**Background**

Welders, fitters and repair mechanics often need a third hand: something that grips plate, flat bar, a nut or a bolt and keeps gripping after they let go. We want straight-jaw locking pliers for this work. They will live in tool rolls and on welding benches, among sparks, grit, damp and occasional hammer blows. This is a middle-priced tool sold in quantity, so cost matters, but it must last for years of daily use.

**Goals**

- Clamp anything from thin sheet to 35 mm thick at the jaw tips, and stay clamped with no hand on the tool, also while the work is ground or hammered.
- Give a grip of at least 4 kN at any thickness from a 250 N squeeze of one hand.
- Let go with one hand, with no more than 80 N of finger force at a 4 kN grip.
- Keep its thickness setting from one clamping to the next.
- Bite into mild steel and into class 8.8 bolts (up to 34 HRC) without blunting.

**Constraints**

- Volume: 200,000 a year.
- Length: at most 250 mm when shut on nothing, to fit the tool roll.
- Mass: at most 700 g.
- Jaws: at most 16 mm wide over the first 25 mm from the tips, to reach between flanges and beside welds.
- Hand: at most 65 mm across both handles where the palm holds them when locked. When open, the handle tails may stand at most 150 mm apart.
- Environment: indoor and outdoor workshops, with damp, oil and weld spatter. No part may be harmed by brief contact with hot work.
- Choice of processes and suppliers is open.

## Design

Positions are (x, z) in mm from the jaw pivot A: z runs toward the tips, x away from the moving handle.

**1. What a 250 N hand has to become**

The brief asks for a force gain of 16. Plain pliers at the 250 mm limit, with 60 mm jaws, leave 190 mm of handle: 250 × 190/60 = 790 N. A ratchet would hold that grip but not raise it. A screw clamp reaches 4 kN, but with a 1.6 mm pitch it takes 22 turns to cross 35 mm, and it needs a second hand.

I choose a toggle: its gain climbs steeply as three pivots come into line, and it locks when they pass it. A screw only sets the thickness. I size the parts for 6.6 kN at 45 mm above the pivot, which has the same moment as 4.95 kN at the tips.

**2. Where the pivots go**

The moving jaw turns on A and meets the moving handle at B, 47 mm away. The handle carries the toggle pivot C, 30.3 mm from B. A link runs 78 mm from C to the screw's ball end T.

The line B–T passes 41.5 mm from A, so the thrust is 6,600 × 45/41.5 = 7.2 kN. Adding the jaw load as a vector puts 11.8 kN on A.

Moving T back 33 mm turns the locked jaw 37°. The tip is 60.8 mm from A, so it opens 2 × 60.8 × sin 18.55° = 38.7 mm.

**3. How far past centre**

C stops 1.1 mm past the line B–T. The thrust then presses the link's lobe on its stop with about 7,200 × 1.1/42 = 190 N, so the work itself holds the tool shut. Going further past centre would give back more grip and make release harder.

**4. Letting go with one finger**

Pulling the handles apart against a full grip takes two hands. Instead, the closing stop is the arm of a small lever, pinned in the moving handle. Pressing its paddle toward that handle lifts the lobe, and 12.5° of lever lifts the toggle 12°. The lobe is curved so that the arm lifts with most force first and fastest last.

**5. A frame that is also a screw housing**

The fixed handle must hold a jaw, a pivot, a sliding link foot and a screw. A forged handle would need a deep cavity milled out of each of 200,000 pieces. I press a U from 2 mm 16MnCr5 sheet and wrap its rear into a 22 × 17 mm barrel, necked down to a sleeve.

- The walls flare from 11.5 to 17 mm over 50 mm of length, because a short flare would load their free edges more.
- The wrapped sleeve has a seam and can't be tapped, so a 23MnB4 bush carries 13 mm of thread. Its conical head bears in the neck and takes the screw's thrust.

**6. Keeping side load off the screw**

The slanting link pushes about 6.3 kN along the screw and 3.4 kN sideways. The link's heel bears on a 6 mm wide flat inside the barrel's back, which takes the side push. The screw's 6 mm point sees 6,300/28.3 = 223 MPa.

The thread is 3/8-16 UNC. Its lead angle is atan(1.59/(π × 8.4)) = 3.4°, well below the 8.5° friction angle of oiled steel (0.15), so the thrust alone can't turn the screw back.

**7. Jaws that are parallel in mid-range**

With the tips shut, the fixed face leans 20.5° and the moving face 2°. They come parallel when the jaw has opened 18.5°, on work about 20 mm thick. Thin work is held near the tips. On 35 mm work the faces flare outward by 15°, so there the teeth must keep it from slipping out.

Both jaws are 42CrMo4 forgings, 14 mm wide, at 50 HRC, with teeth on a 4 mm pitch. The fixed jaw's block bears on both edges of a notch in the frame, so the grip doesn't rest on the braze alone. The moving jaw is 6.9 mm thick where it turns between walls 7.5 mm apart.

**8. Pivots that clamp nothing**

A plain rivet would squeeze the walls onto the moving piece as it is set. Shoulder rivets keep the walls apart. Each wall takes half the load, so the 6.5 mm tail at A sees 5,900/33.2 = 178 MPa in shear, and the 5 mm tail at C 3,600/19.6 = 184 MPa. Bending is worse: 5,900 × (4.75 − 6.9/4)/38.2 = 467 MPa in the 7.3 mm shank at A.

**9. Opening by itself**

An extension spring runs from the moving jaw to a tab in the frame. It has 35 coils of 1.1 mm wire, 8.5 mm across, at about 1 N/mm. Shut, it is stretched from 52.2 to 75.4 mm inside its loops and pulls about 26 N, initial tension included. It opens the jaw and keeps the link on the screw. The link's nose stops the opening at 45°.

**Making, at 200,000 a year**

- Fixed handle: blank, press, lance the tab, wrap round the bush. One sheet thickness throughout.
- Fixed jaw: drop forge, mill the web and seat, broach the teeth. The 7.4 mm web leaves 0.05 mm a side for the braze.
- Frame: copper-braze handle, jaw and bush together, then ream, tap, harden once and plate.
- Moving jaw: drop forge with 5° draft, drill and ream, broach, harden.
- Moving handle and release lever: press from 2 and 1.5 mm 16MnCr5, drill in line, case-harden.
- Toggle link: blank from 5 mm 16MnCr5, ream, mill the ball seat, case-harden to 52 HRC.
- Screw: cold-head 23MnB4, roll the thread and knurl, harden to 38 HRC.
- Rivets and pin: cold-head from 23MnB4. The rivets are hardened to 30 HRC except for the end that is set.
- Spring: coil close-wound with two full loops, stress-relieve, blacken. No piece is bought in finished.
- All but the spring get 8 µm of satin nickel, and the running holes have room for it.

**Assembly**

1. Grease the release lever's holes, lay it in the moving handle and set its pin.
2. Grease the link's bore, add the link, lobe on the lever's arm, and set rivet C.
3. Grease both bores of the moving jaw, put it between the handle's ears and set rivet B.
4. Grease the link's foot, slide it into the frame, bring the jaw between the walls and set rivet A.
5. Hook in the spring with the jaw wide open.
6. Run in the screw, oil its thread, and try locking and release.

**Check against the brief**

| Target | Verdict |
|---|---|
| Sheet to 35 mm | Opening met: 0 to 38.7 mm at the tips. The teeth's hold on 35 mm work, between flared faces, is to be tested |
| 4 kN from 250 N | To be tested; I estimate a gain of 20 at the widest setting, so 5 kN |
| Stays locked under hammering | To be tested |
| Release under 80 N at 4 kN | Missed: an estimated 85 N in mid-jaw or 115 N at the tips with oiled pivots when the paddle is pinched against its handle, and about 300 N with dry ones |
| Keeps its setting | To be tested under vibration; the thread's lead angle is well below its friction angle |
| Bites 34 HRC | Jaws are 50 HRC; tooth wear to be tested |
| Years of daily use | Not shown: the fatigue life of the fixed handle's edges and of the rivets must be worked out, then tested by repeated clamping |
| Length 250 mm | Met: 226 mm shut on nothing. At the thickest setting the screw stands out 33 mm more |
| Mass 700 g | Met: 618 g |
| Jaw width 16 mm | Met: 14 mm |
| Locked span 65 mm | Met: 57 to 59 mm over the range |
| Open tails 150 mm | Met: 131 to 136 mm; at the widest setting the moving tail stands 120 mm to one side of A and the fixed handle's back 16 mm to the other |
| Damp, spatter, hot work | All metal; corrosion to be tested, and whether brief contact with hot work softens the teeth or the spring |
| Middle price | Not costed |

**What I trade away**

- Release depends on grease, which I count as no slicker than oil in the forces above. Pressing the paddle with the hand on the fixed handle roughly halves the oiled force. Before tooling is ordered, the finger must press more than 115/80 = 1.44 times as far from the release pin, on a longer paddle and moving handle, which adds mass and needs an earlier opening stop to keep the open tails within 150 mm. The model still has the shorter paddle and handle and the later stop. The finger's room beside the screw's knob is still to be checked. The pivots and the link's foot run in molybdenum disulphide grease, because plain oil would run out and leave them dry, while the solid in the grease stays behind. How long it lasts among grit and spatter is to be tested. Dry pivots would still need about 300/1.44 = 210 N on the longer paddle, so if the grease fails early, the pivots must get a way to be regreased. The thread gets only oil, so that its friction holds the setting.
- The fixed handle's free edges are the weak spot. I estimate 580 MPa at 6.6 kN in mid-jaw, but 910 MPa with that grip at the tips on 38 mm work, which takes a 335 N squeeze. The core yields at about 950 MPa. An 11 kN overload would yield the edges locally. This stays open: before tooling is ordered, the edge stress must be worked out in detail, and the walls made deeper or thicker there if the estimate holds.
- The screw has no outer stop: about ten turns past the widest setting it comes out.
- The release lever has no spring and hangs loose while the tool is open.

design.py (build123d, millimetres) builds the pieces and their assembly, and ends with product, the parts list, where each made piece names the folder of its shop programs. Its other words: bodies: what moves as one, the first standing still; joins: how the copies of a body hold; joints: a tree, each at 0 in the pose drawn; after: joints that move first; holds_by: the pair that keeps a setting, or hand, or load; stops: copies that meet at the end of a range; loops: pins that close a linkage; springs: their two ends; order: each copy with the way it comes from, and how far; show: about six seconds of the product at work; stands: false if it is held, hung or bolted down; yearly: how many are made in a year; spec: the ratings, loads, sizes and flows of such a product.

FILE: design.py
from math import cos, radians, sin

from build123d import *


# Outlines are corners (x, z, radius) about the piece's own pivot; plans are corners (half width, z, radius).
ORIGIN = Vector(0, 0, 0)

# Four-bar linkage, from the jaw pivot A
A_HEIGHT = 163.5
A = ORIGIN
B = Vector(-47, 0, -0.5)  # handle pivot
C = Vector(-31.5, 0, -26.5)  # toggle pivot, 1.1 past the line B-T when locked
R = Vector(-30, 0, -85.5)  # release pivot
T = Vector(5, 0, -95.5)  # centre of the screw's ball end
PIVOT_D, TOGGLE_D, PIN_D, PIVOT_PLAY = 7.5, 6, 3.2, 0.2  # reamed holes at A and B, at C, at R
PIVOT_TAIL_D, TOGGLE_TAIL_D = 6.5, 5  # smaller holes in the far walls, which lie on the rivets' shoulders
RIVET_PLAY = 0.1  # of a rivet in either wall before it is set, with room for the nickel on both
TOGGLE_SWING, SCREW_TRAVEL = 45, 33  # degrees, within the span of a hand; mm, for work of 0 to 38
RELEASE_SWING, RELEASE_LIFT = 12.5, 12  # degrees of the lever and of the toggle, which dry pivots hold up to 11.5

# Sizes across the tool
SHEET, STRIP, LINK_T = 2, 1.5, 5
HEAD_W, WAIST_W, GRIP_W, BARREL_W = 11.5, 9.4, 16, 17
LEVER_W, PADDLE_W = 11.6, 15
JAW_W, PAD_T = 14, 3.2
JAW_T = HEAD_W - 2 * SHEET - 0.6  # forged to size, to turn between the wings
WEB_T = HEAD_W - 2 * SHEET - 0.1  # milled, and brazed between the wings

# Jaws
DRAFT, EDGE_R, BLEND_R, SEAT_CHAMFER = 5, 0.8, 1, 0.8
TIP, TIP_GAP = Vector(-10, 0, 60), 0.04
TOOTH_PITCH, NOTCH_W, NOTCH_DEPTH, TOOTH_R = 4, 3.2, 1.5, 0.5
FIXED_TEETH = dict(side=1, angle=20.5, first=2.5, count=8)
MOVING_TEETH = dict(side=-1, angle=2, first=3.5, count=9)
FIXED_BLOCK = [(-13, 62.5, 2), (0, 62.5, 1.5), (2, 57, 3), (4.5, 55, 3), (12.5, 31.5, 3), (0.5, 26, 2)]  # as forged, with stock on its seat
FIXED_WEB = [(-5.5, 57.5, 2), (10, 55.5, 25), (26, 32, 22), (24, 20.5, 2), (8, 20.5, 3), (2.5, 28, 3)]
MOVING_BLOCK = [(-8.5, 62.5, 2), (-16, 62, 8), (-21, 59, 2), (-20, 33, 3), (-7, 32, 2)]
MOVING_PLATE = [(-9.5, 61.5, 2), (-26.5, 58, 18), (-41, 20, 60), (-58, -0.5, 8), (-50, -10.5, 8), (-37, -6.5, 6), (-26, -13, 12), (-15.5, -5.5, 10),
                (6, -11, 8), (11, 4.5, 8), (-7, 13, 5)]  # the ears round A and B
PANEL, PANEL_DEPTH = [(-30.5, 37.5, 3.9), (-22.5, 37.5, 3.9), (-22.5, 19.5, 3.9), (-30.5, 19.5, 3.9)], 0.6
FLAT, FLAT_DEPTH = [(-20.5, 29, 1.5), (-4, 29, 1.5), (-4, 16.5, 1.5), (-20.5, 16.5, 2.5)], 0.5
PAD = [(-34.5, 7.5, 1.5), (-18.5, 7.5, 1.5), (-18.5, -16, 1.5), (-35.5, -16, 1.5)]
EYE, EYE_D = Vector(-28, 0, -5), 4

# Fixed handle
FIXED_R, FIXED_MOUTH = 5.5, -20
BARREL_H, LIP_R, NECK_R, CONE_D = 22, 8, 7, 16.8
SLEEVE_D = 15.5
CURL_Z, BARREL_Z, NECK_Z, CONE_Z, SLEEVE_Z, END_Z = -74, -81, -131.5, -137, -138.5, -150
BACK_X = T.X + BARREL_H / 2
FIXED_BACK = [(FIXED_MOUTH, 65, 0), (13.5, 61, 31), (32, 33, 41), (BACK_X, -51.5, 230)]
FIXED_PLAN = [(HEAD_W / 2, 70, 0), (HEAD_W / 2, -14, 100), (BARREL_W / 2, -64, 200)]  # a long flare spares the free edges
JAW_SEAT = [(-1, 66, 0), (10.5, 32.5, 3), (-17.5, 19, 16)]  # the notch of the wings; the fixed jaw's block is milled to bear on both its edges
FIXED_EDGE = [*JAW_SEAT, (-5, -38.5, 130), (-5, CURL_Z, 0)]
SLOT_W, SLOT_END = LINK_T + 0.6, -126
TAB_Z, TAB_W, TAB_L, TAB_ANGLE, TAB_R = -67, 3, 9, 50, 1.5  # lanced tab for the spring

# Moving handle
MOVING_R, MOVING_MOUTH, STEP_Z, FORK_Z, TAIL_Z = 4.5, 35, -10.5, -13.5, -146.5
FORK_R = 2  # in the corners between the ears
MOVING_BACK = [(-14, 22, 0), (-14, -5, 6), (-5.5, -13.5, 6), (8.5, -50.5, 57), (5, -108.5, 300), (10, -160, 0)]
MOVING_PLAN = [(HEAD_W / 2, 25, 0), (HEAD_W / 2, STEP_Z, 6), (WAIST_W / 2, FORK_Z, 6), (WAIST_W / 2, -34.5, 30), (GRIP_W / 2, -52, 30), (GRIP_W / 2, -165, 0)]
MOVING_EDGE = [(-5, -8.5, 3), (-10, 0, 8), (-4, 9.5, 8), (6.5, 7.5, 8), (27.5, -31, 39), (22, -72.5, 74), (21.5, -92.5, 74), (12.5, -121, 60), (12, -140, 15),
               (10, -150, 0), (-12, -150, 0), (-12, FORK_Z, 0), (-5, FORK_Z, 0)]

# Release lever; its arm ahead of the pin lies on the floor of the moving handle
LEVER_R, LEVER_MOUTH, ARM_X, ARM_Z, PADDLE_Z = 3.5, 20, -7.15, 32, -59.5
LEVER_BACK = [(ARM_X, 38, 0), (ARM_X, -2.5, 30), (10, -66, 0)]
LEVER_PLAN = [(LEVER_W / 2, 42, 0), (LEVER_W / 2, -30, 30), (PADDLE_W / 2, -46, 30), (PADDLE_W / 2, -70, 0)]
LEVER_EDGE = [(-3, ARM_Z + 2, 0), (4, 4, 6), (4, -5, 10), (1.5, -14, 15), (14, -50, 18), (8, -62, 0), (-10, -62, 0), (-10, ARM_Z + 2, 0)]

# Toggle link
SEAT, HEEL_R = T - C, BARREL_H / 2 - SHEET - 0.05
NOSE = [(-7.5, -2, 8), (-7.7, 16.5, 2.5), (3.5, 7.5, 8)]  # the opening stop
NOTCH = [(18.5, -17.5, 3), (14.5, -23.5, 6), (18, -30, 6), (25.5, -31.5, 3)]
FOOT = [(10, 0.4, HEEL_R), (7.3, -5.5, 1), (0.7, 2.7, 2.2), (-6, 0, 1.2)]  # about T; the heel bears on the flat of the channel's back
BELLY = [(25.5, -56, 20), (16, -41.5, 12), (7, -39, 5)]
LOBE_X = R.X + ARM_X + STRIP - C.X
LOBE = [(LOBE_X, -46.5, 2.5), (LOBE_X, -34.5, 90), (-1, -17.5, 15)]  # the closing stop; the lever's arm rolls up it, strong at first, then fast
LINK = [*NOSE, *NOTCH, *((SEAT.X + x, SEAT.Z + z, r) for x, z, r in FOOT), *BELLY, *LOBE]
PEG, PEG_D, PEG_H = SEAT + Vector(-1.8, 0, 8.2), 5, 2.2  # half-sheared, it keeps the foot behind the barrel's lips

# Adjusting screw and its bush, 3/8-16 UNC
THREAD_D, THREAD_PITCH, SHANK_D = 25.4 * 3 / 8, 25.4 / 16, 8.4  # the shank is the pitch diameter: class 2A, with room for the nickel
POINT_D, POINT_L = 6, 4
KNOB_D, KNOB_H, KNOB_CHAMFER = 20, 6, 0.8
KNURL_COUNT, KNURL_ANGLE, KNURL_DEPTH = 32, 35, 0.35
SCREW_L = A_HEIGHT + T.Z
THREAD_FROM, THREAD_TO, RUN_OUT = -POINT_L - 2, KNOB_H + 2.5 - SCREW_L, 0.5
BUSH_D, BUSH_HEAD_D, BUSH_L = SLEEVE_D - 2 * SHEET - 0.1, CONE_D - 2 * SHEET - 0.1, CONE_Z - END_Z

# Rivets
RIVET_HEAD_D, RIVET_HEAD_H, RIVET_RIM = 10, 2.4, 0.3
SET_HEAD, SET_HEAD_H = 1.5, 2  # the far head: its width in tail diameters, and its height
PIN_SHANK_D, PIN_HEAD_D, PIN_HEAD_H, PIN_HEAD_R, PIN_BORE, PIN_BORE_L = PIN_D - PIVOT_PLAY, 5.5, 1, 0.8, 1.8, 1

# Extension spring, from the jaw's eye to the handle's tab
WIRE_D, SPRING_D, COILS = 1.1, 8.5, 35
SPRING_ID, LOOP_L = SPRING_D - 2 * WIRE_D, SPRING_D - 1.5 * WIRE_D
SPRING_FREE = (COILS + 1) * WIRE_D + 2 * SPRING_ID  # close wound, with two full loops
SPRING_TOP = EYE + Vector(0.3, 0, -0.5)
SPRING_FOOT = Vector(BACK_X - 3.8, 0, TAB_Z - 5)
SPRING_L = (SPRING_FOOT - SPRING_TOP).length


def outline(corners, plane=Plane.XZ, inset=0):
    with BuildSketch(plane) as sketch:
        with BuildLine():
            FilletPolyline([c[:2] for c in corners], radius=[c[2] for c in corners], close=True)
        make_face()
        if inset:
            offset(amount=-inset, kind=Kind.INTERSECTION)
    return sketch.sketch


def mirrored(half):
    return [*half, *((-y, z, r) for y, z, r in half[::-1])]


def bore(at, d):
    """Cuts a hole right across the tool."""
    with Locations(at):
        Cylinder(d / 2, 40, rotation=(90, 0, 0), mode=Mode.SUBTRACT)


def rivet_holes(at, d, tail_d):
    """A rivet's shank slips through the near wall, and its set tail fills the far one; d is the hole that runs on it."""
    bore(at, tail_d)
    with Locations(at):
        Cylinder((d - PIVOT_PLAY + RIVET_PLAY) / 2, 20, rotation=(90, 0, 0), align=(Align.CENTER, Align.CENTER, Align.MIN), mode=Mode.SUBTRACT)


def trough(back, plan, radius, mouth, inset=0):
    """The solid that a pressed channel wraps; mouth is the x of its open side."""
    ends = [(mouth, z, 0) for x, z, _ in (back[-1], back[0]) if x != mouth]
    with BuildPart() as part:
        extrude(outline(back + ends, inset=inset), 20, both=True)
        extrude(outline(mirrored(plan), Plane.YZ, inset), 60, both=True, mode=Mode.INTERSECT)
        fillet([e for e in part.edges() if abs((e @ 0 - e @ 1).Z) > 0.01 and abs(e.center().X - mouth) > inset + 0.01], radius - inset)
    return part.part


def trim(edge, width, top, tail):
    """Trims a channel to its side outline, and rounds its tail."""
    extrude(outline(edge), 20, both=True, mode=Mode.INTERSECT)
    extrude(outline(mirrored([(width / 2 + 1, top, 0), (width / 2 + 1, tail, width / 2)]), Plane.YZ), 40, both=True, mode=Mode.INTERSECT)


def barrel(inset):
    """The wrapped rear of the fixed handle: curl, grip with a flat back, neck, cone and sleeve."""
    back, side = BACK_X - inset, BARREL_W / 2 - inset
    with BuildPart() as part:
        for z, high, lip in (CURL_Z, BARREL_H + 5, FIXED_R), (BARREL_Z, BARREL_H, LIP_R), (NECK_Z, BARREL_H, LIP_R):
            half = [(side, back, FIXED_R - inset), (side, BACK_X - high + inset, lip - inset)]
            add(outline(mirrored(half), Plane((0, 0, z), x_dir=(0, -1, 0))))
        for z, d in (CONE_Z, CONE_D), (SLEEVE_Z, SLEEVE_D), (END_Z, SLEEVE_D):
            with BuildSketch(Plane((T.X, 0, z))):
                Circle(d / 2 - inset)
        loft(ruled=True)
        for z, r in (NECK_Z, NECK_R - inset), (SLEEVE_Z, SHEET + inset):
            fillet([e for e in part.edges() if abs((e @ 0).Z - z) + abs((e @ 1).Z - z) < 0.01], r)
    return part.part


def spring_tab():
    s, c = sin(radians(TAB_ANGLE)), cos(radians(TAB_ANGLE))
    x, z, root = BACK_X - TAB_L * s, TAB_Z - TAB_L * c, TAB_Z + 2 * SHEET
    return [(BACK_X, root, 0), (BACK_X, TAB_Z, TAB_R + SHEET), (x, z, 0), (x - SHEET * c, z + SHEET * s, 0),
            (BACK_X - SHEET, TAB_Z + SHEET * (1 - c) / s, TAB_R), (BACK_X - SHEET, root, 0)]


def make_fixed_handle():
    with BuildPart() as part:
        for inset, mode in (0, Mode.ADD), (SHEET, Mode.SUBTRACT):
            add(trough([*FIXED_BACK, (BACK_X, CURL_Z - inset, 0)], [*FIXED_PLAN, (BARREL_W / 2, BARREL_Z, 0)], FIXED_R, FIXED_MOUTH, inset), mode=mode)
            add(barrel(inset), mode=mode)
        extrude(outline([*FIXED_EDGE, (-7, BARREL_Z - 5, 0), (-30, BARREL_Z, 0), (-30, 66, 0)]), 20, both=True, mode=Mode.SUBTRACT)
        with BuildSketch(Plane.YZ), Locations((0, CURL_Z)):
            SlotOverall(2 * (CURL_Z - SLOT_END), SLOT_W, rotation=90)
        extrude(amount=FIXED_MOUTH, mode=Mode.SUBTRACT)
        with Locations((BACK_X, 0, TAB_Z - TAB_L)):
            Box(3 * SHEET, TAB_W, TAB_L + TAB_R, align=(Align.CENTER, Align.CENTER, Align.MIN), mode=Mode.SUBTRACT)
        extrude(outline(spring_tab()), TAB_W / 2, both=True)
        rivet_holes(A, PIVOT_D, PIVOT_TAIL_D)
    return part.part


def moving_trough(inset=0):
    return trough(MOVING_BACK, MOVING_PLAN, MOVING_R, MOVING_MOUTH, inset)


def make_moving_handle():
    with BuildPart() as part:
        add(moving_trough())
        add(moving_trough(SHEET), mode=Mode.SUBTRACT)
        trim(MOVING_EDGE, GRIP_W, 20, TAIL_Z)
        with BuildSketch(Plane.YZ), Locations((0, FORK_Z)):
            RectangleRounded(WAIST_W - 2 * SHEET - 0.2, 10, FORK_R, align=(Align.CENTER, Align.MIN))
        extrude(amount=10, both=True, mode=Mode.SUBTRACT)
        rivet_holes(ORIGIN, PIVOT_D, PIVOT_TAIL_D)
        rivet_holes(C - B, TOGGLE_D, TOGGLE_TAIL_D)
        bore(R - B, PIN_D)
    return part.part


def lever_trough(inset=0):
    return trough(LEVER_BACK, LEVER_PLAN, LEVER_R, LEVER_MOUTH, inset)


def make_release_lever():
    with BuildPart() as part:
        add(lever_trough())
        add(lever_trough(STRIP), mode=Mode.SUBTRACT)
        trim(LEVER_EDGE, PADDLE_W, ARM_Z, PADDLE_Z)
        bore(ORIGIN, PIN_D)
    return part.part


def drafted(corners, thickness):
    """One die's half of a forged plate, with draft and a rounded edge."""
    with BuildPart() as part:
        extrude(outline(corners), thickness / 2, dir=(0, -1, 0), taper=DRAFT)
        fillet(part.faces().sort_by(Axis.Y)[0].edges(), EDGE_R)
    return part.part


def recess(corners, floor, slope):
    """What the die sinks into a forged face; floor counts from the middle plane."""
    with BuildPart() as part:
        extrude(outline(corners, Plane.XZ.offset(floor)), 3.5, dir=(0, -1, 0), taper=-slope)
        fillet(part.faces().sort_by(Axis.Y)[-1].edges(), EDGE_R)
    return part.part


def tooth_cut(side, angle, first, count):
    """The outline that is cut from a jaw to leave its tip and teeth; side is 1 for the fixed jaw."""
    s, c, x = sin(radians(angle)), cos(radians(angle)), TIP.X + side * TIP_GAP / 2
    notch = (-NOTCH_W / 2, 0), (0, side * NOTCH_DEPTH), (NOTCH_W / 2, 0)
    row = [(first + k * TOOTH_PITCH + along, deep) for k in range(count) for along, deep in notch]
    face = [(x + u * s + v * c, TIP.Z - u * c + v * s, TOOTH_R) for u, v in [*row, (row[-1][0] + TOOTH_PITCH, 0)]]
    return [(x - side * 20, TIP.Z + 6, 0), (x, TIP.Z + 6, 0), (x, TIP.Z, 0), *face, (x - side * 20, face[-1][1] - 4, 0)]


def fixed_jaw_forging(stock=0):
    with BuildPart() as part:
        add([drafted(FIXED_WEB, WEB_T + 2 * stock), drafted(FIXED_BLOCK, JAW_W)])
        mirror(about=Plane.XZ)
    return part.part


def make_fixed_jaw():
    with BuildPart() as part:
        add(fixed_jaw_forging())
        wing = [*FIXED_EDGE, (40, CURL_Z, 0), (40, JAW_SEAT[0][1], 0)]
        for side in 1, -1:
            extrude(outline(wing, Plane.XZ.offset(side * WEB_T / 2)), JAW_W, dir=(0, -side, 0), mode=Mode.SUBTRACT)
            extrude(outline(wing, Plane.XZ.offset(side * (JAW_W / 2 - SEAT_CHAMFER))), 1, dir=(0, -side, 0), taper=-45, mode=Mode.SUBTRACT)
        extrude(outline(tooth_cut(**FIXED_TEETH)), JAW_W, both=True, mode=Mode.SUBTRACT)
    return part.part


def moving_jaw_forging():
    with BuildPart() as part:
        add(drafted(MOVING_PLATE, JAW_T))
        add(drafted(MOVING_BLOCK, JAW_W))
        fillet([e for e in part.edges(Select.NEW) if abs(e.center().Y + JAW_T / 2) < 0.001], BLEND_R)
        add([recess(PANEL, JAW_T / 2 - PANEL_DEPTH, 30), recess(FLAT, JAW_T / 2 - FLAT_DEPTH, 30), recess(PAD, PAD_T / 2, 2 * DRAFT)], mode=Mode.SUBTRACT)
        mirror(about=Plane.XZ)
    return part.part


def make_moving_jaw():
    with BuildPart() as part:
        add(moving_jaw_forging())
        extrude(outline(tooth_cut(**MOVING_TEETH)), JAW_W, both=True, mode=Mode.SUBTRACT)
        bore(A, PIVOT_D)
        bore(B, PIVOT_D)
        bore(EYE, EYE_D)
    return part.part


def make_toggle_link():
    with BuildPart() as part:
        extrude(outline(LINK), LINK_T / 2, both=True)
        bore(ORIGIN, TOGGLE_D)
        with Locations(SEAT):
            Sphere(POINT_D / 2, mode=Mode.SUBTRACT)
        for face, mode in (LINK_T / 2, Mode.ADD), (-LINK_T / 2, Mode.SUBTRACT):
            with Locations(PEG + Vector(0, face + PEG_H / 2, 0)):
                Cylinder(PEG_D / 2, PEG_H, rotation=(90, 0, 0), mode=mode)
    return part.part


def make_screw():
    point, knob = POINT_D / 2, KNOB_H - SCREW_L
    with BuildPart() as part:
        with BuildSketch(Plane.XZ):
            with BuildLine():
                RadiusArc((0, point), (point, 0), point)
                Polyline((point, 0), (point, -POINT_L), (THREAD_D / 2, THREAD_FROM), (THREAD_D / 2, THREAD_TO), (SHANK_D / 2, THREAD_TO - RUN_OUT),
                         (SHANK_D / 2, knob), (KNOB_D / 2, knob), (KNOB_D / 2, -SCREW_L), (0, -SCREW_L), (0, point))
            make_face()
        revolve()
        chamfer(part.edges().filter_by(GeomType.CIRCLE).group_by(Edge.radius)[-1], KNOB_CHAMFER)
        for hand in 1, -1:
            groove = Rot(hand * KNURL_ANGLE, 0, 0) * Rot(0, 0, -45)
            with Locations((0, 0, knob - KNOB_H / 2)), PolarLocations(KNOB_D / 2 - KNURL_DEPTH, KNURL_COUNT), Locations(groove):
                Box(0.8, 0.8, 1.3 * KNOB_H, align=(Align.MIN, Align.MIN, Align.CENTER), mode=Mode.SUBTRACT)
    return part.part


def make_bush():
    # Lines the sleeve and carries its thread, since the wrapped sleeve can't be tapped
    # Its head lies in the cone of the neck, which takes the thrust of the screw.
    with BuildPart() as part:
        add(outline([(THREAD_D / 2, 0, 0), (BUSH_D / 2, 0, 0), (BUSH_D / 2, SLEEVE_Z - END_Z, 2 * SHEET), (BUSH_HEAD_D / 2, BUSH_L, 0), (THREAD_D / 2, BUSH_L, 0)]))
        revolve()
    return part.part


def make_rivet(hole, tail_d, grip):
    """A shoulder rivet as set, its tail at -z: the shoulder keeps the walls apart, so that the piece between them turns."""
    shank, tail, face = (hole - PIVOT_PLAY) / 2, tail_d / 2, grip / 2
    rim, far, shoulder = RIVET_HEAD_D / 2, SET_HEAD * tail, SHEET - face
    with BuildPart() as part:
        with BuildSketch(Plane.XZ):
            with BuildLine():
                side = Polyline((rim, face + RIVET_RIM), (rim, face), (shank, face), (shank, shoulder), (tail, shoulder), (tail, -face),
                                (far, -face), (far, -face - RIVET_RIM))
                axis = Line((0, face + RIVET_HEAD_H), (0, -face - SET_HEAD_H))
                for end in 0, 1:
                    TangentArc(axis @ end, side @ end, tangent=(1, 0))
            make_face()
        revolve()
    return part.part


def make_release_pin():
    """A semi-tubular rivet with its rolled end at +z."""
    with BuildPart() as part:
        Cylinder(PIN_SHANK_D / 2, GRIP_W)
        with Locations(*((0, 0, way * (GRIP_W + PIN_HEAD_H) / 2) for way in (1, -1))):
            Cylinder(PIN_HEAD_D / 2, PIN_HEAD_H)
        with Locations((0, 0, GRIP_W / 2 + PIN_HEAD_H)):
            Hole(PIN_BORE / 2, PIN_HEAD_H + PIN_BORE_L)
        ends = part.edges().filter_by(GeomType.CIRCLE).group_by(Axis.Z)
        fillet(ends[0] + ends[-1], PIN_HEAD_R)
    return part.part


def make_spring():
    with BuildPart() as part:
        with BuildSketch(Plane.XY.offset(LOOP_L)):
            Circle(SPRING_D / 2)
            Circle(SPRING_ID / 2, mode=Mode.SUBTRACT)
        extrude(amount=SPRING_L - 2 * LOOP_L)
        with Locations((0, 0, SPRING_D / 2), (0, 0, SPRING_L - SPRING_D / 2)):
            Torus((SPRING_D - WIRE_D) / 2, WIRE_D / 2, rotation=(90, 0, 0))
    return part.part


def place(point):
    return point + Vector(0, 0, A_HEIGHT)

if __name__ == "__main__":
    across = Rot(90, 0, 0)
    assembly = Compound(children=[
        Pos(place(A)) * make_fixed_handle(),  # Fixed handle-1
        Pos(place(A)) * make_fixed_jaw(),  # Fixed jaw-1
        Pos(place(Vector(T.X, 0, END_Z))) * make_bush(),  # Threaded bush-1
        Pos(place(A)) * make_moving_jaw(),  # Moving jaw-1
        Pos(place(B)) * make_moving_handle(),  # Moving handle-1
        Pos(place(C)) * make_toggle_link(),  # Toggle link-1
        Pos(place(R)) * make_release_lever(),  # Release lever-1
        Pos(place(T)) * make_screw(),  # Adjusting screw-1
        Plane(place(SPRING_TOP), x_dir=(0, 1, 0), z_dir=SPRING_FOOT - SPRING_TOP).location * make_spring(),  # Spring-1
        *[Pos(place(pivot)) * across * make_rivet(PIVOT_D, PIVOT_TAIL_D, HEAD_W) for pivot in (A, B)],  # Jaw rivet
        Pos(place(C)) * across * make_rivet(TOGGLE_D, TOGGLE_TAIL_D, WAIST_W),  # Toggle rivet-1
        Pos(place(R)) * across * make_release_pin(),  # Release pin-1
    ])

CR_MO, CASE_STEEL, BOLT = "alloy steel 42CrMo4", "case-hardening steel 16MnCr5", "bolt steel 23MnB4"
OPENS = [0, -1, 0]
GRIP_FORCE, SQUEEZE, RELEASE_FORCE = 6600, 250, 140  # N between the jaws, and on the handle and the paddle at that grip, with the pivots oiled
THREAD = {"d": THREAD_D, "pitch": THREAD_PITCH}

TRIPPED, LOCKED = {"toggle": RELEASE_LIFT, "release": RELEASE_SWING}, {"toggle": 0, "release": 0}


def made(folder, material, **more):
    return {"folder": folder, "material": material, "finish": "satin nickel", **more}


product = {
    "name": "Straight-jaw locking pliers",
    "yearly": 200000,
    "pieces": {
        "Fixed handle": made("fixed_handle", CASE_STEEL, set=True),  # wrapped round the bush; the seam is brazed shut and not drawn
        "Fixed jaw": made("fixed_jaw", CR_MO),
        "Threaded bush": made("bush", BOLT, threads=[{"male": False, **THREAD, "from": [0, 0, 0], "to": [0, 0, BUSH_L]}]),
        "Moving jaw": made("moving_jaw", CR_MO),
        "Moving handle": made("moving_handle", CASE_STEEL),
        "Toggle link": made("toggle_link", CASE_STEEL),
        "Release lever": made("release_lever", CASE_STEEL),
        "Adjusting screw": made("screw", BOLT, threads=[{"male": True, **THREAD, "from": [0, 0, THREAD_FROM], "to": [0, 0, THREAD_TO]}]),
        "Spring": made("spring", "spring steel", finish="blackened steel"),
        "Jaw rivet": made("jaw_rivet", BOLT, set=True),  # hardened and tempered to 30 HRC but for the end that is set, like the toggle rivet
        "Toggle rivet": made("toggle_rivet", BOLT, set=True),
        "Release pin": made("release_pin", BOLT, set=True),
    },
    "bodies": {
        "frame": ["Fixed handle-1", "Fixed jaw-1", "Threaded bush-1", "Jaw rivet-1"],
        "jaw": ["Moving jaw-1"],
        "handle": ["Moving handle-1", "Jaw rivet-2", "Toggle rivet-1", "Release pin-1"],
        "link": ["Toggle link-1"],
        "lever": ["Release lever-1"],
        "screw": ["Adjusting screw-1"],
    },
    "joins": [
        ["Fixed jaw-1", "Fixed handle-1", "braze"],  # copper, before hardening; the frame lies on its back in the furnace, so the jaw rests in its seat
        ["Threaded bush-1", "Fixed handle-1", "braze"],
        ["Jaw rivet-1", "Fixed handle-1", "stake"],
        *([rivet, "Moving handle-1", "stake"] for rivet in ("Jaw rivet-2", "Toggle rivet-1", "Release pin-1")),
    ],
    "joints": [
        {"name": "jaw", "type": "hinge", "on": "frame", "moves": "jaw", "at": place(A), "axis": OPENS},
        {"name": "handle", "type": "hinge", "on": "jaw", "moves": "handle", "at": place(B), "axis": OPENS},
        {"name": "toggle", "type": "hinge", "on": "handle", "moves": "link", "at": place(C), "axis": OPENS, "range": [0, TOGGLE_SWING],
         "holds_by": "hand"},  # the spring swings it open; past centre, the grip holds the lobe on its stop with no hand on it
        {"name": "release", "type": "hinge", "on": "handle", "moves": "lever", "at": place(R), "axis": [0, 1, 0], "range": [0, RELEASE_SWING],
         "after": {"toggle": RELEASE_LIFT}, "holds_by": "hand"},  # its arm itself lifts the toggle that far, and the lobe puts it back
        {"name": "adjust", "type": "screw", "on": "frame", "moves": "screw", "at": place(T), "axis": [0, 0, -1], "pitch": THREAD_PITCH,
         "range": [-1080, round(360 * SCREW_TRAVEL / THREAD_PITCH)], "after": {"toggle": TOGGLE_SWING}},  # no outer stop: ten more turns take it out
    ],
    "loops": [{"between": ["link", "screw"], "type": "ball", "at": place(T)}],  # an open cup, which the spring and the grip keep on the ball
    "stops": [
        {"joint": "toggle", "at": 0, "between": ["Toggle link-1", "Release lever-1"]},
        {"joint": "toggle", "at": TOGGLE_SWING, "between": ["Toggle link-1", "Moving handle-1"]},
        {"joint": "release", "at": 0, "between": ["Release lever-1", "Moving handle-1"]},
        {"joint": "release", "at": RELEASE_SWING, "between": ["Release lever-1", "Moving handle-1"]},
    ],
    "springs": [{"copy": "Spring-1", "from": ["jaw", place(SPRING_TOP)], "to": ["frame", place(SPRING_FOOT)]}],
    "order": [
        {"put": ["Threaded bush-1"]},
        {"put": ["Fixed handle-1"], "from": [1, 0, 0], "travel": 25},
        {"put": ["Fixed jaw-1"], "from": [-1, 0, 0], "travel": 50},
        {"group": "linkage", "steps": [
            {"put": ["Moving handle-1"]},
            {"put": ["Release lever-1"], "from": [1, 0, 0], "travel": 30},
            {"put": ["Release pin-1"], "from": [0, 1, 0], "travel": 25},
            {"put": ["Toggle link-1"], "from": [1, 0, 0], "travel": 40},
            {"put": ["Toggle rivet-1"], "from": [0, -1, 0], "travel": 25},
            {"put": ["Moving jaw-1"], "from": [0, 0, 1], "travel": 30},
            {"put": ["Jaw rivet-2"], "from": [0, -1, 0], "travel": 25},
        ]},
        {"put": ["@linkage"], "path": [[-12, 0, 20], [-50, 0, 0]]},
        {"put": ["Jaw rivet-1"], "from": [0, -1, 0], "travel": 25},
        {"put": ["Spring-1"], "from": [-1, 0, 0], "travel": 10},  # hooked through the eye and over the tab with the jaw wide open
        {"put": ["Adjusting screw-1"], "from": [0, 0, -1], "travel": 65},  # then its thread is oiled; the pivots and the link's foot go in greased
    ],
    "show": [
        {"move": TRIPPED, "seconds": 0.5},
        {"move": {"toggle": TOGGLE_SWING}, "seconds": 0.7},
        {"move": {"adjust": 3240}, "seconds": 1.4},
        {"move": TRIPPED, "seconds": 0.7},
        {"move": LOCKED, "seconds": 0.4},
        {"move": TRIPPED, "seconds": 0.5},
        {"move": {"toggle": TOGGLE_SWING, "adjust": 0}, "seconds": 1.2},
        {"move": TRIPPED, "seconds": 0.6},
        {"move": LOCKED, "seconds": 0.3},
    ],
    "stands": False,
    "spec": {
        "size": [None, None, 226],
        "grams": 618,
        "work": [{"drive": "toggle", "by": "hand", "out": "jaw", "travel": 8}],
        "loads": [*({"on": jaw, "newtons": GRIP_FORCE, "way": [way, 0, 0], "at": place(Vector(x, 0, 45))}
                    for jaw, way, x in (("Moving jaw-1", -1, -9.5), ("Fixed jaw-1", 1, -4.5))),
                  {"joint": "toggle", "newtons": SQUEEZE}, {"joint": "release", "newtons": RELEASE_FORCE}],
    },
}
